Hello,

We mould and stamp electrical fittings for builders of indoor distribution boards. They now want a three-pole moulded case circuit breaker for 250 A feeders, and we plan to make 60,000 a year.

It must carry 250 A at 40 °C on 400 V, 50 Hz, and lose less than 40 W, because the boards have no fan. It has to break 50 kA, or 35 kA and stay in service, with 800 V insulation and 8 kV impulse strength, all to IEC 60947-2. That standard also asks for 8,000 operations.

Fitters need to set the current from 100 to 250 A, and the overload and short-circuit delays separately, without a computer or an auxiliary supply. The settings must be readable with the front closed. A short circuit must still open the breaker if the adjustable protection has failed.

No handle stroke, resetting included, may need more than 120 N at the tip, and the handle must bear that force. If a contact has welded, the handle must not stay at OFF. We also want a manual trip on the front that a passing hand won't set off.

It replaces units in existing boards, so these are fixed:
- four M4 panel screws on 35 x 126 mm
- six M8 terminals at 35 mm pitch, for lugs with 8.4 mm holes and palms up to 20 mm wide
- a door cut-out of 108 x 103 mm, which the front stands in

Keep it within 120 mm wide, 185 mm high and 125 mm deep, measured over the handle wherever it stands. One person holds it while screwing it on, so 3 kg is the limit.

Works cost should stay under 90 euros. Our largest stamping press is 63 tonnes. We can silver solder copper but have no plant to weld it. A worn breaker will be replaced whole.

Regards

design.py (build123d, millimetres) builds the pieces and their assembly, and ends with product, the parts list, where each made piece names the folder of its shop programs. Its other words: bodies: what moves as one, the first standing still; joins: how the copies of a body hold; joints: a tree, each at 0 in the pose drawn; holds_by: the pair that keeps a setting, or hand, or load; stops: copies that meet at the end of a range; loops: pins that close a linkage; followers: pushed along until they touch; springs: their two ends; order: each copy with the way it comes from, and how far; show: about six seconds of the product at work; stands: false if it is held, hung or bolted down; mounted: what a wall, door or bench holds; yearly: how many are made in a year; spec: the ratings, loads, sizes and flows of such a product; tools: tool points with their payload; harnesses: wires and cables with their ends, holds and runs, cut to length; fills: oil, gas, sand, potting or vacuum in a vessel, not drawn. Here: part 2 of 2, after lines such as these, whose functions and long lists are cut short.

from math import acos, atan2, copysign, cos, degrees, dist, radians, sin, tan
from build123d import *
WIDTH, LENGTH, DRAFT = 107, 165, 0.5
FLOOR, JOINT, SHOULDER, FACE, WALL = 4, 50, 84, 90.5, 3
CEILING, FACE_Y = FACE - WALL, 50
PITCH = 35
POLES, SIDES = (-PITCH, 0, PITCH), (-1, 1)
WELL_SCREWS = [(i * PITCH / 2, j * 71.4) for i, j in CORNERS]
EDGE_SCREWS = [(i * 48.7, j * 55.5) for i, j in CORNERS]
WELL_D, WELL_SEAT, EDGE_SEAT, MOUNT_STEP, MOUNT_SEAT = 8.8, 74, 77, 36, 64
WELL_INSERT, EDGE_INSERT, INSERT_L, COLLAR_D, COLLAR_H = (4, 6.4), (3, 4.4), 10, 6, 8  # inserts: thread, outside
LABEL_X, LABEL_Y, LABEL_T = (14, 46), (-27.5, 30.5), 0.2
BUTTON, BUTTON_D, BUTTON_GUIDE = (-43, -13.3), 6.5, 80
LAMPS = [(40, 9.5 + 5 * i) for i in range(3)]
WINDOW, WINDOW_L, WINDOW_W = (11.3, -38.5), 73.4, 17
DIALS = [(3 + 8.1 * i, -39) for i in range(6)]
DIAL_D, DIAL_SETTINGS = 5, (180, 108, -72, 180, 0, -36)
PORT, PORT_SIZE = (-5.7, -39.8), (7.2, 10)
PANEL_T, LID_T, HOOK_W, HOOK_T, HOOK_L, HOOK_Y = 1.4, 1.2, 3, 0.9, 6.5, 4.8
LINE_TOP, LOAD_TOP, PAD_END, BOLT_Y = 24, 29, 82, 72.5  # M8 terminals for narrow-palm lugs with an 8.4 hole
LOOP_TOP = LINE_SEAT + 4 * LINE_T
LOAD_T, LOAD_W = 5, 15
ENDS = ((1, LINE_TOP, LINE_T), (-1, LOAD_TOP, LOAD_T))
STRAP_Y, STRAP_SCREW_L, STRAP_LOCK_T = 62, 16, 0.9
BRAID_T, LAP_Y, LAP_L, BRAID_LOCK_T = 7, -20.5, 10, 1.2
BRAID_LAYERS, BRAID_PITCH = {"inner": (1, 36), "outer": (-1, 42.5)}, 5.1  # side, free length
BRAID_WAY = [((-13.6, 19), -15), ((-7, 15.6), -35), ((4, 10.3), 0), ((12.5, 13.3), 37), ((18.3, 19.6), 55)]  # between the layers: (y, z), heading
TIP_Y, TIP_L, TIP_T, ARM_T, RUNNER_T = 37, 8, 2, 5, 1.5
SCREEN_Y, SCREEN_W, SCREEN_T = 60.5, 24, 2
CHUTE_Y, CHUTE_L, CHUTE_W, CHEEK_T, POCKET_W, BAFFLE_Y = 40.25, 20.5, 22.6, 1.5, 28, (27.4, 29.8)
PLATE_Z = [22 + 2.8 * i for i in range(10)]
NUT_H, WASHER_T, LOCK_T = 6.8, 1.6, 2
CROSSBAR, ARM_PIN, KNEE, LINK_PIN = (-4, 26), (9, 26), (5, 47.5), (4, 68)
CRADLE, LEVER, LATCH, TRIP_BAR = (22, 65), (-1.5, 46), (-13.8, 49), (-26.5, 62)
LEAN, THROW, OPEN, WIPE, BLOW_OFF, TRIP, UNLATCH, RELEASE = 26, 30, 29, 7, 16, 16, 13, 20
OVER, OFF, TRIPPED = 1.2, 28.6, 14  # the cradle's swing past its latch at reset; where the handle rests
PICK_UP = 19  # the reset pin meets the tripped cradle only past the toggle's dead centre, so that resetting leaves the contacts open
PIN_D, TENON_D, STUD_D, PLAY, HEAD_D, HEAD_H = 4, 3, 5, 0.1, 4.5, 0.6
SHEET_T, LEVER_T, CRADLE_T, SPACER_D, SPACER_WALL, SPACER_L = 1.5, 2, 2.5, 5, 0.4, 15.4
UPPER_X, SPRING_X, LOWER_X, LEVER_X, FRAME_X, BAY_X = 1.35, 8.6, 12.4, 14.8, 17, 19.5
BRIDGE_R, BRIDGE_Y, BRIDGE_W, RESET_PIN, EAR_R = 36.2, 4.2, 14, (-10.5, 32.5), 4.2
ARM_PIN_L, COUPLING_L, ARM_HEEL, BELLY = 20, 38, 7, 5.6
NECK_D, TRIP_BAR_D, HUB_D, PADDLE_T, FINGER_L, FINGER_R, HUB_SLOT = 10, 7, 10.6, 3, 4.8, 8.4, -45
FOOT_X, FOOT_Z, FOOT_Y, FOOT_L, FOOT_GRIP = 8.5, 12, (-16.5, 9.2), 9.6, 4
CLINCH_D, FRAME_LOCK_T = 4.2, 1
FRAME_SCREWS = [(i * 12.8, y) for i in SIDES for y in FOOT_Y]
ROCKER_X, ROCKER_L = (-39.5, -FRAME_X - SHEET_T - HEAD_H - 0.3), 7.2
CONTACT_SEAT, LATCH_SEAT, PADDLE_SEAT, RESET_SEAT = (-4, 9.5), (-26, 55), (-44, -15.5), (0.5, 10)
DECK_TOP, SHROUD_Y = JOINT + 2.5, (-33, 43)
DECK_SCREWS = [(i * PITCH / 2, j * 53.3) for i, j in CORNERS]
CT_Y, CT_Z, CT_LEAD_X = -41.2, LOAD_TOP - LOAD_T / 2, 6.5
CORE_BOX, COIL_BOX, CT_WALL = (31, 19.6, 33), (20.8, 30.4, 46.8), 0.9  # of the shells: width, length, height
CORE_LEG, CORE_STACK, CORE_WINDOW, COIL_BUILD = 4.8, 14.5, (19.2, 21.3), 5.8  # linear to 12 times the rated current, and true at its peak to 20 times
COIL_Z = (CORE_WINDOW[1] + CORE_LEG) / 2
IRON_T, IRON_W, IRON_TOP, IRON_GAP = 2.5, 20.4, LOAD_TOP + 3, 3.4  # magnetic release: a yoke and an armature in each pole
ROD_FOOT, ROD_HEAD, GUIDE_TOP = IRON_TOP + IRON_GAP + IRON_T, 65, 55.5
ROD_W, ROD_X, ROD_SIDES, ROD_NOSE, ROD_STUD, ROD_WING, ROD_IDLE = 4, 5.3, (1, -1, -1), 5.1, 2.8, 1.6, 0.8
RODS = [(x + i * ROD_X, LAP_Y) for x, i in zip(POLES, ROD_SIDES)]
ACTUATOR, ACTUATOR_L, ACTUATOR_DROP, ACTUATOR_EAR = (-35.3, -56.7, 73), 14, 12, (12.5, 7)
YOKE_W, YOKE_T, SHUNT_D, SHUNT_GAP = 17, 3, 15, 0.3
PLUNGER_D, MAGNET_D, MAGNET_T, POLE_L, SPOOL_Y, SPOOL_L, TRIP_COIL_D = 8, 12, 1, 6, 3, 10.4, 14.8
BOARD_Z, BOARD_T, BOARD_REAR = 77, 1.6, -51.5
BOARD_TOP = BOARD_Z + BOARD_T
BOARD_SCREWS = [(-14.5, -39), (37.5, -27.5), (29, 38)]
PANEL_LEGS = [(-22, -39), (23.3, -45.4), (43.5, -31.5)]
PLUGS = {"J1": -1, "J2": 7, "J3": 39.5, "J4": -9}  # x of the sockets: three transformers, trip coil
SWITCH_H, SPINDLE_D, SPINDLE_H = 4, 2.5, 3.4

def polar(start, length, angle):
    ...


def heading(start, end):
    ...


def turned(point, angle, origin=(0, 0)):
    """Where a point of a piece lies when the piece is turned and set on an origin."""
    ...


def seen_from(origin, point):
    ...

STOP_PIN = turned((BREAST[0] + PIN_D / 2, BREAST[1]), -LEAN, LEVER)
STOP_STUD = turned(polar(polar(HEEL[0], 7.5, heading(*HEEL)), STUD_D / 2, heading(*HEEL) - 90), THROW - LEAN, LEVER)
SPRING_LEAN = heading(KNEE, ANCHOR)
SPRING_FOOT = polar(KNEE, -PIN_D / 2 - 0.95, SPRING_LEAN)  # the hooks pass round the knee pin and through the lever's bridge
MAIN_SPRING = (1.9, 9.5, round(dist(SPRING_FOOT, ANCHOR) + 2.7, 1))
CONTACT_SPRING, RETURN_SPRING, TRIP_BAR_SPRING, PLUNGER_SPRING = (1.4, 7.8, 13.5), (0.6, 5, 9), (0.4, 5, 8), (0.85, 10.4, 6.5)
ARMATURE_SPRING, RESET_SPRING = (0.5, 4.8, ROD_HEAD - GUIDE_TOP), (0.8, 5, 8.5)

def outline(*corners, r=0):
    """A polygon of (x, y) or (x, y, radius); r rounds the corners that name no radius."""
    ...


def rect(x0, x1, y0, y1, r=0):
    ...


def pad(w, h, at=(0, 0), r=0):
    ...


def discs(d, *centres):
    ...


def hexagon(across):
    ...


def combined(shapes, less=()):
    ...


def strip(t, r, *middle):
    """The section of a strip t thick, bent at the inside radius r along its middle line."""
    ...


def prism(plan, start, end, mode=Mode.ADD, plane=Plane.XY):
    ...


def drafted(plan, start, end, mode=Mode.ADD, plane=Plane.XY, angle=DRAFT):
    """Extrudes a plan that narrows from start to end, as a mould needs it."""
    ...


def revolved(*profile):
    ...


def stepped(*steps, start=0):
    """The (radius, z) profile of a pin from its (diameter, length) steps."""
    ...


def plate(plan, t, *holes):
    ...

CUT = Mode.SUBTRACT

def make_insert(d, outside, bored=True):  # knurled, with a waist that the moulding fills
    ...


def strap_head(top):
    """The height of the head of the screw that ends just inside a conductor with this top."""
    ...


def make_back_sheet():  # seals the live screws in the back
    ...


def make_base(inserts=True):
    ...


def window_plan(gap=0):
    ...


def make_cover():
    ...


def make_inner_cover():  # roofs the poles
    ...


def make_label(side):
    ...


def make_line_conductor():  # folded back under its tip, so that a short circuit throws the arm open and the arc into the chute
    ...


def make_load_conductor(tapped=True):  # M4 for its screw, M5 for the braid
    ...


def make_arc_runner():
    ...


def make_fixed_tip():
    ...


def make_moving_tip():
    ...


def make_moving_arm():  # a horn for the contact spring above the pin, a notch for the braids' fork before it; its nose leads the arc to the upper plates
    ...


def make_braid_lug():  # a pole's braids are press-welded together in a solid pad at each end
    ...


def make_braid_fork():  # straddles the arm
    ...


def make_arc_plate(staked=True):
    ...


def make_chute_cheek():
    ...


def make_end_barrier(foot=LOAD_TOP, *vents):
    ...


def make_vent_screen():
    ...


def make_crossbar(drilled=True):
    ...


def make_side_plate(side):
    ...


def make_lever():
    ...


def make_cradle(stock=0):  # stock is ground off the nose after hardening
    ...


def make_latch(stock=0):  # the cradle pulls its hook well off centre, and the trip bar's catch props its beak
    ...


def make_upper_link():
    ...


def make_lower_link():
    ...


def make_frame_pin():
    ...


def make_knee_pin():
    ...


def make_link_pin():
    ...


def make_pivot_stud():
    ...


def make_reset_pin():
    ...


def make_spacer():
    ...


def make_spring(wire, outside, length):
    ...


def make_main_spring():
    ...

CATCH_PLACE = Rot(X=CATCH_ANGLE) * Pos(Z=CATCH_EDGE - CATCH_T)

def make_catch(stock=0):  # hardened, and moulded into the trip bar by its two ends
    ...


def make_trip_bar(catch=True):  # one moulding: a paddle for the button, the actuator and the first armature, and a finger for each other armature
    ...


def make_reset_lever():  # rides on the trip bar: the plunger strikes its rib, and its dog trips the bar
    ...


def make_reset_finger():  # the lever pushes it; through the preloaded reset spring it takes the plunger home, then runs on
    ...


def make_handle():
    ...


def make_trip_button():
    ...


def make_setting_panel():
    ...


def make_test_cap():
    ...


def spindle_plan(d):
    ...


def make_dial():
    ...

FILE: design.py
def make_lid():
    x, w = WINDOW_L / 2 - 0.1, WINDOW_W - 0.2
    hook = [(-LID_T, HOOK_L), (-HOOK_T, -1.9), (0, -1.9), (0.65, -0.7), (0.65, -0.3), (0, 0.05), (0, HOOK_L)]
    with BuildPart() as lid:
        for i in SIDES:  # snap hooks with a ramp each way
            prism(outline(*[(i * (x + u), z - HOOK_L) for u, z in hook][::i]), -w, w, plane=Plane.XZ)
        drafted(pad(WIDTH, HOOK_W, (0, HOOK_Y)), 0, -2 * HOOK_L, Mode.INTERSECT)
        prism(window_plan(0.1), 0, WALL)
        chamfer(lid.edges().group_by(Axis.Z)[-1], 0.3)
        drafted(pad(2 * (x - LID_T), w - 2 * LID_T, r=0.7), 0, WALL - LID_T, CUT)
        drafted(pad(9.4, 1.1, (0, -w / 2 + 0.65)), WALL - LID_T, WALL + 0.5)  # nail ridge
    return lid.part


# ---------------------------------------------------------------- trip unit
def make_yoke(drilled=True):  # gathers the conductor's field, and is the clamp plate of the braid
    x, z = (IRON_W - IRON_T) / 2, LOAD_TOP - LOAD_T - BRAID_T - IRON_T / 2
    with BuildPart() as yoke:
        prism(strip(IRON_T, 1.3, (-x, IRON_TOP), (-x, z), (x, z), (x, IRON_TOP)), -LAP_L / 2, LAP_L / 2, plane=Plane.XZ)
        if drilled:
            prism(discs(5.3), 0, IRON_TOP, CUT)
    return yoke.part


def make_armature():
    return plate(pad(IRON_W, 8.4, r=1.3), IRON_T, pad(ROD_STUD + 0.1, ROD_STUD + 0.1, (ROD_X, 0), 0.5))


def make_armature_rod(staked=True):  # its nose rests on the spring, its wing hangs over the trip bar
    top, stud = ROD_HEAD + 2.5, pad(ROD_STUD, ROD_STUD, r=0.5)
    with BuildPart() as rod:
        drafted(pad(ROD_W + 0.1, ROD_W + 0.1, r=0.5), ROD_HEAD, ROD_FOOT)
        prism(combined([rect(-2.4, 2.4, -ROD_W / 2 - 0.05, ROD_NOSE + 2.5, 0.5), rect(-6.5, 0, ROD_WING - 1.3, ROD_WING + 1.3)]), ROD_HEAD, top)
        prism(discs(2, (ROD_WING, TRIP_BAR[1] + PADDLE_T / 2 + ROD_IDLE + 1)), -6.5, -2.7, plane=Plane.YZ)
        prism(discs(3.4, (0, ROD_NOSE)), ROD_HEAD - 2, ROD_HEAD)
        prism(stud, ROD_FOOT - IRON_T, ROD_FOOT)
        if staked:
            prism(discs(4.4), ROD_FOOT - IRON_T - 1.2, ROD_FOOT - IRON_T)
        else:
            drafted(stud, ROD_FOOT - IRON_T, ROD_FOOT - IRON_T - 2.5, angle=2)
    return rod.part


def shell_block(wall, r):
    with BuildPart() as block:
        for w, length, high in (CORE_BOX, COIL_BOX):
            drafted(pad(w - 2 * wall, high - 2 * wall), 0, length / 2 - wall)
        fillet([e for e in block.edges() if e.center().Z > 1], r)
    return block.part


def make_transformer_shell():  # two alike meet at z = 0; their sleeves insulate the load conductor
    x, end, top = [size / 2 for size in COIL_BOX]
    bore = (LOAD_W + 0.5, LOAD_T + 0.5)
    with BuildPart() as shell:
        add(shell_block(0, CT_WALL / 2))
        add(shell_block(CT_WALL, CT_WALL / 2), mode=CUT)
        drafted(rect(x - 0.5, x + 1.2, top - 5, top - 1), 0, 3)
        prism(rect(x + 0.1, x + 1.1, top - 4.9, top - 1.1), -2, 0)  # tongue that locates the other shell
        drafted(pad(*[size + 2 * CT_WALL for size in bore], r=1.2), end, 0)
        drafted(pad(COIL_BOX[0] - 1.4, bore[1] + 2 * CT_WALL), end, CORE_BOX[1] / 2 - CT_WALL)
        drafted(pad(*bore, r=0.5), end, 0, CUT)
        for i in SIDES:
            prism(pad(3.6, 4, (i * CT_LEAD_X, top)), 0, 1.8, CUT)
    return shell.part


def make_transformer_core(stock=0):  # one half of a wound and cut core; stock is ground off its faces
    w, h = CORE_WINDOW
    return plate(pad(w + 2 * CORE_LEG, h + 2 * CORE_LEG, r=CORE_LEG + 0.8), CORE_STACK, pad(w, h, r=0.8), rect(stock, w, -h, h))


TUBE, TUBE_BORE = [(CORE_STACK + more, CORE_LEG + more) for more in (2.2, 0.5)]
BOBBIN_L, BORE_R = CORE_WINDOW[0] - 0.8, 0.45
COIL_L = BOBBIN_L - 2 * CT_WALL


def make_transformer_bobbin():
    with BuildPart() as bobbin:
        for k in SIDES:
            drafted(pad(BOBBIN_L - 1, TUBE[0]), 0, k * TUBE[1] / 2)
            for i in SIDES:
                drafted(pad(CT_WALL, TUBE[0] + 2 * COIL_BUILD, (i * (COIL_L + CT_WALL) / 2, 0)), 0, k * (TUBE[1] / 2 + COIL_BUILD))
        fillet([e for e in bobbin.edges().filter_by(Axis.X) if abs(e.center().Z) > TUBE[1]], 2)
        drafted(pad(*TUBE_BORE, r=BORE_R), -BOBBIN_L / 2, BOBBIN_L / 2, CUT, Plane.YZ)
    return bobbin.part


def make_transformer_coil():
    return plate(pad(TUBE[0] + 2 * COIL_BUILD, TUBE[1] + 2 * COIL_BUILD, r=COIL_BUILD), COIL_L, pad(*TUBE))


def make_actuator_frame(drilled=True):  # origin: on the plunger's axis, at the inside of the back leg
    back, front, web = -YOKE_T / 2, ACTUATOR_L + YOKE_T / 2, YOKE_T / 2 - ACTUATOR_DROP
    with BuildPart() as frame:
        prism(strip(YOKE_T, 1.5, (back, 7.2), (back, web), (front, web), (front, 7.2)), -YOKE_W / 2, YOKE_W / 2, plane=Plane.YZ)
        prism(combined([pad(13.6, 10.6, (ACTUATOR_EAR[0] - 2, ACTUATOR_EAR[1]), 2)], [discs(3.2, ACTUATOR_EAR)]), -ACTUATOR_DROP, YOKE_T - ACTUATOR_DROP)
        if drilled:
            prism(discs(PLUNGER_D + 0.2), -ACTUATOR_L - YOKE_T, -ACTUATOR_L, CUT, Plane.XZ)
    return frame.part


SPOOL_BORE = [(PLUNGER_D / 2 + 0.1, SPOOL_L / 2), (PLUNGER_D / 2 + 0.2, -SPOOL_L / 2)]
POLE_STEPS = [(MAGNET_D + 0.4, SHUNT_GAP - MAGNET_T), (SHUNT_D, 2 + MAGNET_T - SHUNT_GAP), (PLUNGER_D, POLE_L - 2)]
PLUNGER_STEPS = [(PLUNGER_D, ACTUATOR_L + YOKE_T + PLUNGER_SPRING[2] - MAGNET_T - POLE_L), (11, 1.2), (4.2, 1.8)]


def make_actuator_core():  # its rim round the magnet takes the flux that the coil drives out of the plunger
    return revolved(*stepped(*POLE_STEPS))


def make_plunger():
    return revolved(*stepped(*PLUNGER_STEPS))


def make_actuator_bobbin():
    end = SPOOL_L / 2
    flange = [(SHUNT_D / 2, end - 0.05), (SHUNT_D / 2, end - 0.95), (PLUNGER_D / 2 + 1.1, end - 1)]
    return revolved(*SPOOL_BORE, *[(r, -z) for r, z in flange], *flange[::-1])


def make_trip_coil():
    return plate(discs(TRIP_COIL_D), SPOOL_L - 2, discs(PLUNGER_D + 2.2))


def make_board():
    plan = outline((-26, BOARD_REAR), (43.5, BOARD_REAR), (43.5, -49), (48.8, -49), (48.8, 44), (23, 44), (23, SHROUD_Y[0] - 1.8), (-26, SHROUD_Y[0] - 1.8), r=1)
    return plate(plan, BOARD_T, discs(3.2, *BOARD_SCREWS), discs(2, *PANEL_LEGS))


# ---------------------------------------------------------------- bought parts
def make_pan_screw(d, length, head_d, head_h, point=0.4):
    with BuildPart() as screw:
        add(revolved((0, -length), (d / 2 - point / 2, -length), (d / 2, point - length), (d / 2, 0), (head_d / 2, 0), (head_d / 2, head_h, head_h / 2), (0, head_h)))
        for size in ((d, d / 4), (d / 4, d)):
            drafted(pad(*size), head_h, head_h / 3, CUT, angle=8)
    return screw.part


def make_cap_screw(d, length, head_d, socket):
    with BuildPart() as screw:
        add(revolved((0, -length), (d / 2 - 0.6, -length), (d / 2, 0.6 - length), (d / 2, 0), (head_d / 2, 0), (head_d / 2, d, d / 10), (0, d)))
        prism(hexagon(socket), 0.45 * d, d, CUT)
    return screw.part


def make_spring_washer(bore, outside, t):
    return plate(discs(outside), t, discs(bore), rect(0, outside, -0.3, 0.3))


def make_clinch_nut():
    return revolved((1.5, -0.9), (CLINCH_D / 2, -0.9), (CLINCH_D / 2, 0), (3.15, 0), (3.15, 1.5), (1.5, 1.5))


def make_dowel(length):
    with BuildPart() as pin:
        Cylinder(PIN_D / 2, length, align=(Align.CENTER, Align.CENTER, Align.MIN))
        chamfer(pin.edges().filter_by(GeomType.CIRCLE), 0.4)
    return pin.part


def make_lamp():
    top = FACE - 1.6 - BOARD_TOP
    return revolved((0, 0), (2, 0), (2, top - 4.2), (1.5, top - 4.2), (1.5, top, 1.4), (0, top))


# ---------------------------------------------------------------- placing
UPRIGHT = Location((0, 0, LENGTH / 2), (90, 0, 0))


def flat(x=0, y=0, z=0, turn=0, flip=0):
    """Places a piece with its z toward the front."""
    return UPRIGHT * Location((x, y, z), (flip, 0, turn))


def across(x, pivot, turn=0, flip=0):
    """Places a piece with its z across the poles."""
    return UPRIGHT * Plane.YZ.offset(x).location * Location((*pivot, 0), (0, flip, turn))


def along(x, y, z, j=1):
    """Places a piece with its z toward the line end (j = 1) or the load end, and its y toward the front."""
    return UPRIGHT * Plane((x, y, z), x_dir=(-j, 0, 0), z_dir=(0, j, 0)).location


def in_actuator(y):
    return along(ACTUATOR[0], ACTUATOR[1] + y, ACTUATOR[2])


def way(x, y, z):
    return [x, -z, y]


def at(x, y, z):
    return way(x, y + LENGTH / 2, z)


TERMINALS = [(x, j, top, t) for j, top, t in ENDS for x in POLES]
BRAID_SEAT = LOAD_TOP - LOAD_T - BRAID_T - IRON_T - BRAID_LOCK_T
FRAME_SEAT = FOOT_Z - FOOT_GRIP - FRAME_LOCK_T
RESET_SPRING_AT = (ROCKER_X[1] - 4.3, *turned(RESET_SEAT, 0, TRIP_BAR))

if __name__ == "__main__":
    line, load, runner, lug, fork = make_line_conductor(), make_load_conductor(), make_arc_runner(), make_braid_lug(), make_braid_fork()
    arm, fixed_tip, moving_tip = make_moving_arm(), make_fixed_tip(), make_moving_tip()
    arc_plate, cheek, screen, barrier = make_arc_plate(), make_chute_cheek(), make_vent_screen(), make_end_barrier()
    shell, core, bobbin, coil = make_transformer_shell(), make_transformer_core(), make_transformer_bobbin(), make_transformer_coil()
    dial, bolt = make_dial(), make_cap_screw(8, 20, 13, 6)
    conductor_screw, small_screw = make_cap_screw(4, STRAP_SCREW_L, 7, 3), make_pan_screw(2.9, 9.5, 5.5, 2.4, 2.3)
    yoke, armature, rod = make_yoke(), make_armature(), make_armature_rod()
    ear = (ACTUATOR[0] + ACTUATOR_EAR[0], ACTUATOR[1] + ACTUATOR_EAR[1], ACTUATOR[2] - ACTUATOR_DROP + YOKE_T)
    assembly = Compound(children=[
        flat() * make_base(),  # Base-1
        flat() * make_cover(),  # Cover-1
        flat() * make_inner_cover(),  # Inner cover-1
        flat(z=FACE - LABEL_T - 0.1) * make_label(-1),  # Left label-1
        flat(z=FACE - LABEL_T - 0.1) * make_label(1),  # Right label-1
        *[flat(*p, JOINT - INSERT_L) * make_insert(*WELL_INSERT) for p in WELL_SCREWS],  # Well insert
        *[flat(*p, JOINT - INSERT_L) * make_insert(*EDGE_INSERT) for p in EDGE_SCREWS],  # Edge insert
        *[flat(*p, WELL_SEAT) * make_pan_screw(4, 30, 8, 3.1) for p in WELL_SCREWS],  # Well screw
        *[flat(*p, EDGE_SEAT) * make_pan_screw(3, 35, 5.6, 2.4) for p in EDGE_SCREWS],  # Edge screw
        flat(z=0.1) * make_back_sheet(),  # Back sheet-1
        *[flat(x) * line for x in POLES],  # Line conductor
        *[flat(x, 0, LOOP_TOP) * runner for x in POLES],  # Arc runner
        *[flat(x, 0, LOAD_TOP - LOAD_T) * load for x in POLES],  # Load conductor
        *[flat(x, j * STRAP_Y, strap_head(top)) * make_spring_washer(4.1, 7, STRAP_LOCK_T) for x, j, top, _ in TERMINALS],  # Conductor washer
        *[flat(x, j * STRAP_Y, strap_head(top), flip=180) * conductor_screw for x, j, top, _ in TERMINALS],  # Conductor screw
        *[flat(x, j * BOLT_Y, top - t - NUT_H) * plate(hexagon(13), NUT_H, discs(8)) for x, j, top, t in TERMINALS],  # Terminal nut
        *[flat(x, j * BOLT_Y, top) * plate(discs(16), WASHER_T, discs(8.4)) for x, j, top, _ in TERMINALS],  # Washer
        *[flat(x, j * BOLT_Y, top + WASHER_T) * make_spring_washer(8.2, 14.8, LOCK_T) for x, j, top, _ in TERMINALS],  # Spring washer
        *[flat(x, j * BOLT_Y, top + WASHER_T + LOCK_T) * bolt for x, j, top, _ in TERMINALS],  # Terminal bolt
        *[flat(x, TIP_Y, LOOP_TOP) * fixed_tip for x in POLES],  # Fixed tip
        *[flat(x, TIP_Y, LOOP_TOP + TIP_T) * moving_tip for x in POLES],  # Moving tip
        *[across(x - ARM_T / 2, ARM_PIN) * arm for x in POLES],  # Moving arm
        *[flat(x) * lug for x in POLES],  # Braid lug
        *[across(x - ARM_T / 2, ARM_PIN) * fork for x in POLES],  # Braid fork
        *[flat(x, LAP_Y) * yoke for x in POLES],  # Yoke
        *[flat(x, LAP_Y, BRAID_SEAT) * plate(discs(11), BRAID_LOCK_T, discs(5.3)) for x in POLES],  # Braid washer
        *[flat(x, LAP_Y, BRAID_SEAT, flip=180) * make_cap_screw(5, 16, 8.5, 4) for x in POLES],  # Braid screw
        *[flat(x, LAP_Y, ROD_FOOT - IRON_T, 90 - 90 * i) * armature for x, i in zip(POLES, ROD_SIDES)],  # Armature
        *[flat(*p) * rod for p in RODS],  # Armature rod
        *[flat(x, y + ROD_NOSE, GUIDE_TOP) * make_spring(*ARMATURE_SPRING) for x, y in RODS],  # Armature spring
        flat(0, *CROSSBAR) * make_crossbar(),  # Crossbar-1
        *[along(x, *turned(CONTACT_SEAT, 0, CROSSBAR)) * make_spring(*CONTACT_SPRING) for x in POLES],  # Contact spring
        *[across(i * PITCH - ARM_PIN_L / 2, ARM_PIN) * make_dowel(ARM_PIN_L) for i in SIDES],  # Arm pin
        across(-COUPLING_L / 2, ARM_PIN) * make_dowel(COUPLING_L),  # Coupling pin-1
        *[flat(x, CHUTE_Y, z) * arc_plate for x in POLES for z in PLATE_Z],  # Arc plate
        *[across(x + i * (CHUTE_W + CHEEK_T) / 2 - CHEEK_T / 2, (CHUTE_Y, 0)) * cheek for x in POLES for i in SIDES],  # Chute cheek
        *[along(x, SCREEN_Y - SCREEN_T / 2, 0) * screen for x in POLES],  # Vent screen
        *[along(x, -SCREEN_Y - SCREEN_T / 2, 0) * barrier for x in POLES],  # End barrier
        flat() * make_side_plate(-1),  # Left side plate-1
        flat() * make_side_plate(1),  # Right side plate-1
        *[across(0, p) * make_frame_pin() for p in (CRADLE, LATCH, STOP_PIN)],  # Frame pin
        *[across(x, p) * make_spacer() for p in (CRADLE, LATCH) for x in (-UPPER_X - SPACER_L, UPPER_X)],  # Spacer
        *[across(i * LEVER_X, p, flip=90 - 90 * i) * make_pivot_stud() for p in (LEVER, STOP_STUD) for i in SIDES],  # Pivot stud
        flat(0, *LEVER, flip=-LEAN) * make_lever(),  # Lever-1
        flat(0, *LEVER, flip=-LEAN) * make_handle(),  # Handle-1
        across(-LEVER_X - LEVER_T, turned(RESET_PIN, -LEAN, LEVER)) * make_reset_pin(),  # Reset pin-1
        across(-CRADLE_T / 2, CRADLE) * make_cradle(),  # Cradle-1
        across(-CRADLE_T / 2, LATCH) * make_latch(),  # Latch-1
        *[across(x, LINK_PIN, heading(LINK_PIN, KNEE)) * make_upper_link() for x in (-UPPER_X - SHEET_T, UPPER_X)],  # Upper link
        *[across(x, KNEE, heading(KNEE, ARM_PIN)) * make_lower_link() for x in (-LOWER_X - SHEET_T, LOWER_X)],  # Lower link
        across(0, LINK_PIN) * make_link_pin(),  # Link pin-1
        across(0, KNEE) * make_knee_pin(),  # Knee pin-1
        *[flat(i * SPRING_X, *SPRING_FOOT, 90, SPRING_LEAN - 90) * make_main_spring() for i in SIDES],  # Main spring
        flat(0, *TRIP_BAR) * make_trip_bar(),  # Trip bar-1
        flat(0, *TRIP_BAR) * CATCH_PLACE * make_catch(),  # Catch-1
        across(ROCKER_X[0], TRIP_BAR) * make_reset_lever(),  # Reset lever-1
        across(ROCKER_X[1], TRIP_BAR) * make_reset_finger(),  # Reset finger-1
        along(*RESET_SPRING_AT) * make_spring(*RESET_SPRING),  # Reset spring-1
        along(0, *LATCH_SEAT) * make_spring(*RETURN_SPRING),  # Return spring-1
        flat(*PADDLE_SEAT, DECK_TOP) * make_spring(*TRIP_BAR_SPRING),  # Trip bar spring-1
        flat(*BUTTON, BUTTON_GUIDE) * make_trip_button(),  # Trip button-1
        *[along(x, CT_Y, CT_Z, j) * shell for x in POLES for j in SIDES],  # Transformer shell
        *[along(x, CT_Y + CORE_STACK / 2, CT_Z, -1) * Rot(Z=a) * core for x in POLES for a in (0, 180)],  # Transformer core
        *[flat(x, CT_Y, CT_Z - k * COIL_Z) * bobbin for x in POLES for k in SIDES],  # Transformer bobbin
        *[across(x - COIL_L / 2, (CT_Y, CT_Z - k * COIL_Z)) * coil for x in POLES for k in SIDES],  # Transformer coil
        flat(*ACTUATOR) * make_actuator_frame(),  # Actuator frame-1
        in_actuator(0) * plate(discs(MAGNET_D), MAGNET_T),  # Magnet-1
        in_actuator(MAGNET_T) * make_actuator_core(),  # Actuator core-1
        in_actuator(SPOOL_Y + SPOOL_L / 2) * make_actuator_bobbin(),  # Actuator bobbin-1
        in_actuator(SPOOL_Y + 1) * make_trip_coil(),  # Trip coil-1
        in_actuator(MAGNET_T + POLE_L) * make_plunger(),  # Plunger-1
        in_actuator(ACTUATOR_L + YOKE_T) * make_spring(*PLUNGER_SPRING),  # Plunger spring-1
        flat(z=BOARD_Z) * make_board(),  # Controller board-1
        *[flat(*p, BOARD_TOP) * plate(pad(6.3, 6.3), SWITCH_H) for p in DIALS],  # Setting switch
        *[flat(*p, BOARD_TOP + SWITCH_H, a) * plate(spindle_plan(SPINDLE_D), SPINDLE_H) for p, a in zip(DIALS, DIAL_SETTINGS)],  # Switch spindle
        *[flat(*p, BOARD_TOP + SWITCH_H, a) * dial for p, a in zip(DIALS, DIAL_SETTINGS)],  # Dial
        *[flat(*p, BOARD_TOP) * make_lamp() for p in LAMPS],  # Lamp
        flat(z=CEILING) * make_setting_panel(),  # Setting panel-1
        flat(*PORT, CEILING) * make_test_cap(),  # Test cap-1
        flat(*WINDOW, CEILING) * make_lid(),  # Lid-1
        *[flat(*p, FOOT_Z + SHEET_T) * make_clinch_nut() for p in FRAME_SCREWS],  # Frame nut
        *[flat(*p, FRAME_SEAT) * make_spring_washer(3.1, 5.6, FRAME_LOCK_T) for p in FRAME_SCREWS],  # Frame washer
        *[flat(*p, FRAME_SEAT, flip=180) * make_pan_screw(3, 8, 5.6, 2.4) for p in FRAME_SCREWS],  # Frame screw
        *[flat(*p, DECK_TOP) * small_screw for p in DECK_SCREWS],  # Small screw
        *[flat(*p, BOARD_TOP) * small_screw for p in BOARD_SCREWS],  # Small screw
        flat(*ear) * small_screw,  # Small screw-8
    ])


# ---------------------------------------------------------------- product
def made(material, finish, *names, **more):
    return {name: {"folder": name.lower().replace(" ", "_"), "material": material, "finish": finish, **more} for name in names}


def copies(name, last, first=1):
    return [f"{name}-{n}" for n in range(first, last + 1)]


def thread(d, pitch, start, end):
    return {"male": False, "d": d, "pitch": pitch, "from": start, "to": end}


def hinge(name, on, pivot, span, x=0, **more):
    return {"name": name, "type": "hinge", "on": on, "moves": name, "at": at(x, *pivot), "axis": RIGHT, "range": span, **more}


def slide(name, place, axis, stroke, **more):
    return {"name": name, "type": "slide", "on": "case", "moves": name, "at": at(*place), "axis": axis, "range": [0, stroke], **more}


def spring(copy, sizes, body, other, x, seat, angle=0):
    return {"copy": copy, "from": [body, at(x, *seat)], "to": [other, at(x, *polar(seat, sizes[2], angle))]}


def put(names, side=None, travel=0, **more):
    return {"put": [names] if isinstance(names, str) else names, **({"from": side, "travel": travel} if side else {}), **more}


def pose(seconds, cradle=0, toggle=0, **joints):
    return {"move": {"cradle": cradle, "toggle": toggle, **joints}, "seconds": seconds}


def harness(name, copy, start, out, socket, nets, amps, length, *points):
    return {"name": name, "after": "@controller",
            "ends": {"coil": {"on": copy, "by": "lead", "at": at(*start), "out": out, "row": LINE, "pitch": 1.1},
                     "plug": {"board": "Controller board-1", "ref": socket, "keyed": "wire colour", "fitted_in_place": True}},
            "runs": [{"via": ["coil", length, *[at(*p) for p in points], "plug"], "cover": "twisted"}],
            "wires": [[net, f"coil.{n}", f"plug.{n}", f"AWG26 PTFE 600 V {colour}", amps] for n, (net, colour) in enumerate(nets, 1)]}


def braid(n, x, layer, k):
    side, length = BRAID_LAYERS[layer]
    start, *points, end = [at(x + (k - 2) * BRAID_PITCH, *polar(p, side * BRAID_PITCH / 2, lean + 90)) for p, lean in BRAID_WAY]
    return {"name": f"Pole {n} {layer} braid {k}", "after": f"Braid fork-{n}",
            "ends": {"lug": {"on": f"Braid lug-{n}", "by": "lead", "at": start, "out": way(0, *polar((0, 0), 1, BRAID_WAY[0][1]))},
                     "fork": {"on": f"Braid fork-{n}", "by": "lead", "at": end, "out": way(0, *polar((0, 0), -1, BRAID_WAY[-1][1]))}},
            "runs": [["lug", length, *points, "fork"]],
            "wires": [[f"L{n}", "lug.1", "fork.1", "12 mm2 PTFE flex brown", 42]]}


def fold(cradle):
    """How far the toggle folds until the crossbar stands open, from the triangle of the two links."""
    pin, top = turned(seen_from(CROSSBAR, ARM_PIN), OPEN, CROSSBAR), turned(seen_from(CRADLE, LINK_PIN), cradle, CRADLE)
    upper, lower, span = dist(LINK_PIN, KNEE), dist(KNEE, ARM_PIN), dist(top, pin)
    spread = degrees(acos((upper ** 2 - lower ** 2 + span ** 2) / (2 * span * upper)))
    return round(heading(LINK_PIN, KNEE) + cradle - heading(top, pin) + spread - 0.05, 1)


RIGHT, LEFT, LINE, LOAD, FRONT, BACK = way(1, 0, 0), way(-1, 0, 0), way(0, 1, 0), way(0, -1, 0), way(0, 0, 1), way(0, 0, -1)
FOLD = fold(0)
BUTTON_STROKE, PLUNGER_STROKE = 3.6, 4.1
HELD = {"trip bar": -15}  # the trip bar rides on the fallen latch's beak at about this angle
TRIPPING = [pose(0.2, latch=UNLATCH), pose(0.25, cradle=-TRIP), pose(0.3, handle=TRIPPED, cradle=-TRIP)]
RESETTING = [pose(0.15, -TRIP, -fold(-TRIP), handle=PICK_UP), pose(0.2, -TRIP / 2, -fold(-TRIP / 2), handle=22),
             pose(0.25, 0, -FOLD, handle=OFF, plunger=0, **{"armature 1": 0}, **HELD),
             pose(0.1, OVER, -fold(OVER), handle=THROW, **HELD), pose(0.1, OVER, -fold(OVER), latch=0, **HELD),
             pose(0.1, handle=OFF, toggle=-FOLD), pose(0.4, handle=8, toggle=-FOLD), pose(0.2, handle=0)]
NUMBERED = list(enumerate(POLES, 1))
PLATES = {n: copies("Arc plate", n * len(PLATE_Z), (n - 1) * len(PLATE_Z) + 1) for n, _ in NUMBERED}
SIDE_PLATES = ["Left side plate-1", "Right side plate-1"]
SWITCH = "rotary potentiometer 6 mm, 10k, 0.1 W, endless, with ten detents"
INSERTS = copies("Well insert", 4) + copies("Edge insert", 4)

product = {
    "name": "Three-pole 250 A moulded case circuit breaker",
    "yearly": 60000,
    "pieces": {
        **made("BMC", "#1e1e1e plastic", "Base", "Inner cover", "Crossbar", "Trip bar"),
        **made("BMC", "#dededb plastic", "Cover"),
        **made("polyester film", "white plastic", "Left label", "Right label"),
        **made("polyester film", "#1e1e1e plastic", "Back sheet"),
        **made("copper ETP", "silver", "Line conductor", "Load conductor", "Moving arm"),
        **made("silver contact AgNi", "silver", "Fixed tip"),
        **made("silver contact AgWC", "silver", "Moving tip"),
        **made("steel DC01", "nickel", "Arc runner"),
        **made("steel DC01", "zinc steel", "Left side plate", "Right side plate", "Upper link", "Lower link", "Actuator frame", "Yoke", "Armature"),
        **made("structural steel S355", "zinc steel", "Lever"),
        **made("steel DC01", "zinc steel", "Arc plate", set=True),
        **made("SMC", "#b5533c plastic", "Chute cheek"),
        **made("SMC", "#34383a plastic", "Vent screen", "End barrier"),
        **made("case-hardening steel 16MnCr5", "blackened steel", "Cradle", "Latch", "Catch"),
        **made("case-hardening steel 16MnCr5", "blackened steel", "Frame pin", "Knee pin", "Link pin", "Pivot stud", "Reset pin", set=True),
        **made("cold-heading steel C10C", "zinc steel", "Actuator core", "Plunger"),
        **made("brass C260", "brass", "Spacer"),
        **made("spring steel", "blackened steel", "Main spring", "Contact spring", "Return spring", "Trip bar spring", "Plunger spring", "Armature spring", "Reset spring"),
        **made("PA6-GF30 V0", "#222222 plastic", "Handle", "Reset lever", "Reset finger"),
        **made("PBT-GF30 V0", "#30343a plastic", "Armature rod", set=True),
        **made("PBT-GF30 V0", "#30343a plastic", "Transformer shell", "Transformer bobbin", "Actuator bobbin"),
        **made("PC V0", "#a01c26 plastic", "Trip button"),
        **made("PC V0", "#bfb2b4 plastic", "Setting panel"),
        **made("PC V0", "#9aa08e plastic", "Dial"),
        **made("PC V0", "clear", "Lid"),
        **made("TPE", "#b9b6bc plastic", "Test cap"),
        **made("grain-oriented electrical steel", "steel", "Transformer core"),
        **made("copper winding", "copper", "Transformer coil", "Trip coil"),
        **made("FR4", "green", "Controller board"),
        **{name: {"bought": "flexible copper connector of six braids, 72 mm2, 250 A, with press-welded silver-plated ends", "material": "copper", "finish": "copper", "grams": 8}
           for name in ("Braid lug", "Braid fork")},
        "Braid screw": {"bought": "ISO4762 M5x16"},
        "Braid washer": {"bought": "conical spring washer for M5 to DIN 6796, 11 x 1.2", "material": "spring steel", "finish": "zinc steel", "grams": 0.7},
        "Terminal bolt": {"bought": "ISO4762 M8x20", "finish": "zinc steel"},
        "Terminal nut": {"bought": "ISO4032 M8"},
        "Washer": {"bought": "ISO7089 M8"},
        "Spring washer": {"bought": "split spring washer for M8, 14.8 x 2", "material": "spring steel", "finish": "zinc steel", "grams": 1.8},
        "Well screw": {"bought": "ISO7045 M4x30", "finish": "blackened steel"},
        "Edge screw": {"bought": "ISO7045 M3x35", "finish": "blackened steel"},
        "Frame screw": {"bought": "ISO7045 M3x8"},
        "Frame nut": {"bought": "CLINCH M3"},
        "Frame washer": {"bought": "split spring washer for M3, 5.6 x 1", "material": "spring steel", "finish": "zinc steel", "grams": 0.1},
        "Conductor screw": {"bought": f"ISO4762 M4x{STRAP_SCREW_L}"},
        "Conductor washer": {"bought": "split spring washer for M4, 7 x 0.9", "material": "spring steel", "finish": "zinc steel", "grams": 0.2},
        "Small screw": {"bought": "TAPPING 2.9x9.5"},
        **{name: {"bought": f"knurled mould-in brass insert M{d} x {INSERT_L}", "material": "brass", "finish": "brass", "grams": d * d / 13,
                  "threads": [thread(d, pitch, [0, 0, 0], [0, 0, INSERT_L])]} for name, d, pitch in (("Well insert", 4, 0.7), ("Edge insert", 3, 0.5))},
        "Arm pin": {"bought": f"ISO2338 {PIN_D}x{ARM_PIN_L}"},  # the pole walls keep these pins in
        "Coupling pin": {"bought": f"ISO2338 {PIN_D}x{COUPLING_L}"},
        "Magnet": {"bought": f"MAGNET {MAGNET_D}x{MAGNET_T}"},  # of grade NdFeB N42SH
        "Setting switch": {"bought": SWITCH, "finish": "blue plastic", "grams": 0.4},
        "Switch spindle": {"bought": SWITCH, "finish": "white plastic", "grams": 0.1},
        "Lamp": {"bought": "indicator LED, 3 mm, 2 V 0.01 W, on a spacer", "finish": "#2a1414 plastic", "grams": 0.2},
    },
    "bodies": {
        "case": ["Base-1"],
        "handle": ["Lever-1", "Handle-1", "Reset pin-1"],
        "cradle": ["Cradle-1"],
        "toggle": [*copies("Upper link", 2), "Link pin-1"],
        "knee": [*copies("Lower link", 2), "Knee pin-1"],
        "crossbar": ["Crossbar-1", "Coupling pin-1", *copies("Arm pin", 2)],
        **{f"arm {n}": [f"Moving arm-{n}", f"Moving tip-{n}", f"Braid fork-{n}"] for n, _ in NUMBERED},
        "latch": ["Latch-1"],
        "trip bar": ["Trip bar-1", "Catch-1"],
        "reset lever": ["Reset lever-1"],
        "reset finger": ["Reset finger-1"],
        **{f"armature {n}": [f"Armature rod-{n}", f"Armature-{n}"] for n, _ in NUMBERED},
        "button": ["Trip button-1"],
        "plunger": ["Plunger-1"],
        **{f"dial {n}": [f"Dial-{n}", f"Switch spindle-{n}"] for n in range(1, 7)},
    },

    "joins": [
        *[["Base-1", insert, "overmould"] for insert in INSERTS],
        *[[f"Frame nut-{k}", side, "press"] for n, side in enumerate(SIDE_PLATES, 1) for k in (2 * n - 1, 2 * n)],
        ["Trip bar-1", "Catch-1", "overmould"],
        *[join for n, _ in NUMBERED for join in (
            [f"Fixed tip-{n}", f"Line conductor-{n}", "solder"],  # silver solder by resistance heating, which leaves the bars hard
            [f"Arc runner-{n}", f"Line conductor-{n}", "solder"],
            [f"Moving tip-{n}", f"Moving arm-{n}", "solder"],
            [f"Braid fork-{n}", f"Moving arm-{n}", "solder"],
            [f"Armature rod-{n}", f"Armature-{n}", "stake"],
            [f"Transformer core-{2 * n - 1}", f"Transformer core-{2 * n}", "glue"],
            [f"Transformer shell-{2 * n - 1}", f"Transformer shell-{2 * n}", "weld"],
            *[[splitter, f"Chute cheek-{k}", "stake"] for splitter in PLATES[n] for k in (2 * n - 1, 2 * n)])],
        *[[pin, side, "stake"] for n, side in enumerate(SIDE_PLATES, 1) for pin in (*copies("Frame pin", 3), f"Pivot stud-{n}", f"Pivot stud-{n + 2}")],
        *[[pin, f"{link}-{n}", "stake"] for pin, link in (("Link pin-1", "Upper link"), ("Knee pin-1", "Lower link")) for n in (1, 2)],
        ["Reset pin-1", "Lever-1", "stake"],
        ["Magnet-1", "Actuator frame-1", "glue"], ["Actuator core-1", "Magnet-1", "glue"],
        ["Actuator bobbin-1", "Actuator core-1", "glue"], ["Trip coil-1", "Actuator bobbin-1", "glue"],
        *[[part, "Controller board-1", "solder"] for part in copies("Setting switch", 6) + copies("Lamp", 3)],
        ["Test cap-1", "Setting panel-1", "press"], ["Lid-1", "Cover-1", "snap"],
        ["Left label-1", "Cover-1", "glue"], ["Right label-1", "Cover-1", "glue"], ["Back sheet-1", "Base-1", "glue"],  # self-adhesive
    ],
    "joints": [
        hinge("handle", "case", LEVER, [0, THROW], after={"cradle": OVER}),  # past OFF its reset pin pushes the cradle along
        hinge("cradle", "case", CRADLE, [-TRIP, OVER], after={"button": BUTTON_STROKE, "latch": UNLATCH, "toggle": 0}, holds_by=["Latch-1", "Cradle-1"]),
        hinge("toggle", "cradle", LINK_PIN, [-fold(OVER), 0], after={"handle": THROW, "cradle": OVER}),
        hinge("knee", "toggle", KNEE, [-3, 70]),
        hinge("crossbar", "case", CROSSBAR, [-2, OPEN]),
        *[hinge(f"arm {n}", "crossbar", ARM_PIN, [-WIPE, BLOW_OFF], x) for n, x in NUMBERED],
        hinge("latch", "case", LATCH, [0, UNLATCH], after={"button": BUTTON_STROKE}, holds_by=["Trip bar-1", "Latch-1"]),
        hinge("trip bar", "case", TRIP_BAR, [-RELEASE, 0]),
        hinge("reset lever", "case", TRIP_BAR, [-RELEASE, 0], ROCKER_X[0] + ROCKER_L / 2),
        hinge("reset finger", "reset lever", TRIP_BAR, [0, 7], ROCKER_X[1] - ROCKER_L / 2),
        slide("armature 1", (*RODS[0], JOINT), BACK, IRON_GAP),
        *[slide(f"armature {n}", (*RODS[n - 1], JOINT), BACK, IRON_GAP, after={"trip bar": -RELEASE}) for n in (2, 3)],  # these pull the bar along by its fingers
        slide("button", (*BUTTON, CEILING), BACK, BUTTON_STROKE),
        slide("plunger", ACTUATOR, LINE, PLUNGER_STROKE),
        *[{"name": f"dial {n}", "type": "hinge", "on": "case", "moves": f"dial {n}", "at": at(*p, BOARD_TOP + SWITCH_H), "axis": FRONT,
           "holds_by": [f"Setting switch-{n}", f"Switch spindle-{n}"]} for n, p in enumerate(DIALS, 1)],
    ],
    "loops": [{"between": ["knee", "crossbar"], "at": at(0, *ARM_PIN), "axis": RIGHT}],
    "followers": [
        *[{"joint": f"arm {n}", "between": [f"Moving tip-{n}", f"Fixed tip-{n}"], "toward": -1} for n, _ in NUMBERED],
        {"joint": "reset lever", "between": ["Reset lever-1", "Plunger-1"], "toward": 1},
        {"joint": "reset finger", "between": ["Reset finger-1", "Lever-1"], "toward": -1},
        {"joint": "trip bar", "between": ["Trip bar-1", "Trip button-1", "Reset lever-1", *copies("Armature rod", 3)], "toward": 1},
    ],
    "stops": [
        {"joint": "handle", "at": 0, "between": ["Lever-1", "Frame pin-3"]},
        {"joint": "handle", "at": THROW, "between": ["Lever-1", "Pivot stud-3"]},
        {"joint": "cradle", "at": -TRIP, "between": ["Cradle-1", "Frame pin-3"]},
        {"joint": "toggle", "at": 0, "between": ["Knee pin-1", "Cradle-1"]},
        {"joint": "toggle", "at": -fold(OVER), "between": ["Coupling pin-1", "Left side plate-1"]},
        {"joint": "reset finger", "at": 0, "between": ["Reset finger-1", "Reset lever-1"]},
        *[{"joint": f"armature {n}", "at": end, "between": [f"Armature-{n}", stop]} for n, _ in NUMBERED for end, stop in ((0, "Inner cover-1"), (IRON_GAP, f"Yoke-{n}"))],
        {"joint": "button", "at": 0, "between": ["Trip button-1", "Cover-1"]},
        {"joint": "plunger", "at": 0, "between": ["Plunger-1", "Actuator core-1"]},  # the magnet holds it here until the coil fires
    ],
    "springs": [
        *[spring(f"Main spring-{n}", MAIN_SPRING, "knee", "handle", i * SPRING_X, SPRING_FOOT, SPRING_LEAN) for n, i in enumerate(SIDES, 1)],
        *[spring(f"Contact spring-{n}", CONTACT_SPRING, "crossbar", f"arm {n}", x, turned(CONTACT_SEAT, 0, CROSSBAR)) for n, x in NUMBERED],
        *[spring(f"Armature spring-{n}", ARMATURE_SPRING, "case", f"armature {n}", x, (y + ROD_NOSE, GUIDE_TOP), 90) for n, (x, y) in enumerate(RODS, 1)],
        spring("Return spring-1", RETURN_SPRING, "case", "latch", 0, LATCH_SEAT),
        spring("Trip bar spring-1", TRIP_BAR_SPRING, "case", "trip bar", PADDLE_SEAT[0], (PADDLE_SEAT[1], DECK_TOP), 90),
        spring("Plunger spring-1", PLUNGER_SPRING, "case", "plunger", ACTUATOR[0], (ACTUATOR[1] + ACTUATOR_L + YOKE_T, ACTUATOR[2])),
        spring("Reset spring-1", RESET_SPRING, "reset lever", "reset finger", RESET_SPRING_AT[0], RESET_SPRING_AT[1:]),
    ],
    "harnesses": [  # a transformer's two coils are wound in series from one wire, and both its ends are tied off on the upper coil
        *[harness(f"Transformer {n} leads", f"Transformer coil-{2 * n - 1}", (x + CT_LEAD_X, CT_Y, CT_Z + COIL_Z + TUBE[1] / 2 + COIL_BUILD), FRONT, f"J{n}",
                  [(f"CT{n}A", colour), (f"CT{n}B", "black")], 0.114, length, (x + CT_LEAD_X, CT_Y, DECK_TOP), *bends, (PLUGS[f"J{n}"], -57.5, 68))
          for (n, x), colour, length, bends in zip(NUMBERED, ("yellow", "green", "red"), (60, 45, 45), ([(-19, -44, 57), (-6, -53, 60)], [], []))],
        harness("Trip coil leads", "Trip coil-1", (ACTUATOR[0] + TRIP_COIL_D / 2, ACTUATOR[1] + 8, ACTUATOR[2]), RIGHT, "J4",
                [("+12V", "white"), ("COIL", "blue")], 1, 38, (-18, -49, 70), (-11, -54, 65), (PLUGS["J4"], -58, 70)),
        *[braid(n, x, layer, k) for n, x in NUMBERED for layer in BRAID_LAYERS for k in (1, 2, 3)],
    ],
    "order": [
        *[{"group": f"coil {n}", "steps": [put(f"Transformer bobbin-{n}"), put(f"Transformer coil-{n}", in_place="wound")]} for n in range(1, 7)],
        *[group for n, _ in NUMBERED for group in (
            {"group": f"line {n}", "steps": [put(f"Line conductor-{n}"), put(f"Fixed tip-{n}", FRONT, 20), put(f"Arc runner-{n}", FRONT, 20)]},
            {"group": f"arm {n}", "steps": [put(f"Moving arm-{n}"), put(f"Moving tip-{n}", BACK, 20),
                                            put([f"Braid fork-{n}", f"Braid lug-{n}"], way(0, *polar((0, 0), -1, BRAID_WAY[-1][1])), 20)]},
            {"group": f"chute {n}", "steps": [put(f"Chute cheek-{2 * n - 1}"), put(PLATES[n], RIGHT, 10), put(f"Chute cheek-{2 * n}", RIGHT, 10)]},
            {"group": f"load {n}", "steps": [
                put(f"Transformer core-{2 * n - 1}"), put(f"@coil {2 * n - 1}", RIGHT, 30), put(f"@coil {2 * n}", RIGHT, 30), put(f"Transformer core-{2 * n}", RIGHT, 30),
                put(f"Transformer shell-{2 * n - 1}", LOAD, 20), put(f"Transformer shell-{2 * n}", LINE, 20), put(f"Load conductor-{n}", LOAD, 40)]})],
        {"group": "cradle", "steps": [
            put("Cradle-1"), put(["Link pin-1", "Frame pin-1"], RIGHT, 30), put(["Upper link-1", "Spacer-1"], LEFT, 30),
            put(["Upper link-2", "Spacer-2"], RIGHT, 30), put("Knee pin-1", RIGHT, 40)]},
        {"group": "latch", "steps": [put("Frame pin-2"), put("Latch-1", RIGHT, 30), put("Spacer-3", LEFT, 30), put("Spacer-4", RIGHT, 30)]},
        {"group": "lever", "steps": [put("Lever-1"), put("Reset pin-1", LEFT, 40)]},
        *[{"group": f"side {n}", "steps": [
            put(side), put(copies("Frame nut", 2 * n, 2 * n - 1), FRONT, 20), put([f"Pivot stud-{n}", f"Pivot stud-{n + 2}"], inside, 10)]}
          for n, side, inside in zip((1, 2), SIDE_PLATES, (RIGHT, LEFT))],
        {"group": "mechanism", "steps": [  # riveted round the crossbar; the main springs are hooked into the lever and stretched onto the knee pin
            put("@cradle"), put("Lower link-1", LEFT, 20), put("Lower link-2", RIGHT, 20), put(copies("Main spring", 2), FRONT, 40), put("@lever", FRONT, 50),
            put("Crossbar-1", BACK, 30), put("@side 1", path=[way(-6, 0, 0), way(0, 0, 20), way(0, 70, 0)]), put("Frame pin-3", RIGHT, 40),
            put("@latch", path=[way(3, 0, 0), way(0, -30, 0)]), put("@side 2", path=[way(6, 0, 0), way(0, 0, 20), way(0, 70, 0)])]},
        {"group": "reset", "steps": [put("Reset lever-1"), put("Reset finger-1", RIGHT, 10), put("Reset spring-1", LEFT, 20)]},
        {"group": "trip bar", "steps": [  # the slotted hubs slide over the fingers, and are then turned until the dog meets the paddle
            put("Catch-1"), put("Trip bar-1", BACK, 15), put("@reset", RIGHT, 70, turn={"at": at(0, *TRIP_BAR), "axis": RIGHT, "angle": -HUB_SLOT})]},
        {"group": "poles", "steps": [  # built up in a fixture
            put("@mechanism"), put(copies("Contact spring", 3), LINE, 30), put("@arm 2", BACK, 40), put("Coupling pin-1", RIGHT, 65),
            put("@arm 1", BACK, 40), put("Arm pin-1", LEFT, 20), put("@arm 3", BACK, 40), put("Arm pin-2", RIGHT, 20),
            put("Inner cover-1", FRONT, 75), put(["Return spring-1", "Trip bar spring-1"], FRONT, 40), put("@trip bar", LEFT, 85),
            put(copies("Armature spring", 3), FRONT, 40), put(copies("Armature rod", 3), FRONT, 60),
            put(copies("Armature", 3), path=[way(0, 0, -6), way(0, -50, 0)]), put(copies("Yoke", 3), LOAD, 50),
            *[put(f"@load {n}", LOAD, 50) for n, _ in NUMBERED], put(copies("Braid washer", 3), BACK, 20), put(copies("Braid screw", 3), BACK, 30)]},
        {"group": "spool", "steps": [put("Actuator bobbin-1"), put("Trip coil-1", in_place="wound"), put("Actuator core-1", LOAD, 10), put("Magnet-1", LOAD, 10)]},
        {"group": "actuator", "steps": [put("Actuator frame-1"), put("@spool", FRONT, 20), put("Plunger spring-1", LINE, 10), put("Plunger-1", LINE, 25)]},
        {"group": "controller", "steps": [
            put("Controller board-1"), *[put([f"Setting switch-{n}", f"Switch spindle-{n}"], FRONT, 15) for n in range(1, 7)],
            put(copies("Lamp", 3), FRONT, 15), put(copies("Dial", 6), FRONT, 10)]},
        {"group": "cover", "steps": [  # clips on the outside hold handle and button until the cover is on
            put("Cover-1"), put("Handle-1", way(0, *turned((0, -1), -LEAN)), 65), put("Trip button-1", BACK, 45)]},
        put("Base-1"), put(INSERTS, FRONT, 30),  # the inserts stand in its mould
        put(copies("Terminal nut", 6), FRONT, 50),
        *[put(f"@{name} {n}", FRONT, 65) for name in ("line", "chute") for n, _ in NUMBERED], put(copies("Vent screen", 3), FRONT, 45),
        put("@poles", FRONT, 65), put(copies("Frame washer", 4) + copies("Conductor washer", 6), BACK, 30),
        put(copies("Frame screw", 4) + copies("Conductor screw", 6), BACK, 35), put("Back sheet-1", BACK, 10),
        put(copies("Small screw", 4), FRONT, 50), put(copies("End barrier", 3), FRONT, 40), put("@actuator", FRONT, 30), put("Small screw-8", FRONT, 40),
        put("@controller", FRONT, 30), put(copies("Small screw", 7, 5), FRONT, 30), put("Setting panel-1", FRONT, 20), put("Test cap-1", FRONT, 10),
        put("@cover", FRONT, 70),
        put(copies("Well screw", 4) + copies("Edge screw", 4), FRONT, 50),
        put(["Lid-1", "Left label-1", "Right label-1"], FRONT, 25),
        *[put(copies(name, 6), FRONT, 80) for name in ("Washer", "Spring washer", "Terminal bolt")],
    ],
    "show": [
        pose(0.7, handle=23), pose(0.25, handle=OFF, toggle=-FOLD),  # OFF: past dead centre the main springs snap the toggle open
        pose(0.7, handle=8, toggle=-FOLD), pose(0.25, handle=0),  # ON
        {"light": True, "seconds": 0.5}, pose(0.2, plunger=PLUNGER_STROKE), *TRIPPING, *RESETTING,  # overload
        pose(0.1, **{"armature 1": IRON_GAP}), *TRIPPING, *RESETTING,  # short circuit
        pose(0.5, button=BUTTON_STROKE), *TRIPPING,  # push to trip
    ],
    "fills": [{"in": f"Transformer shell-{2 * n}", "of": "potting", "litres": 0.002} for n, _ in NUMBERED],  # seals the seam and grips the leads
    "stands": False,
    "mounted": ["Base-1"],
    "spec": {"size": [WIDTH, None, LENGTH], "grams": 2500, "volts": 400, "amps": 250, "hz": 50, "ka": 50, "bil_kv": 8, "watts_lost": 35,
             "mates": [*[[nut, "M8"] for nut in copies("Terminal nut", 6)], ["Base-1", "holes 35x126"]],
             "swap": {"pull": FRONT, "grip": "Cover-1", "release": "four M4 panel screws and six terminal bolts", "live": False, "tools": True},
             "loads": [{"joint": "handle", "newtons": 120}]},
}
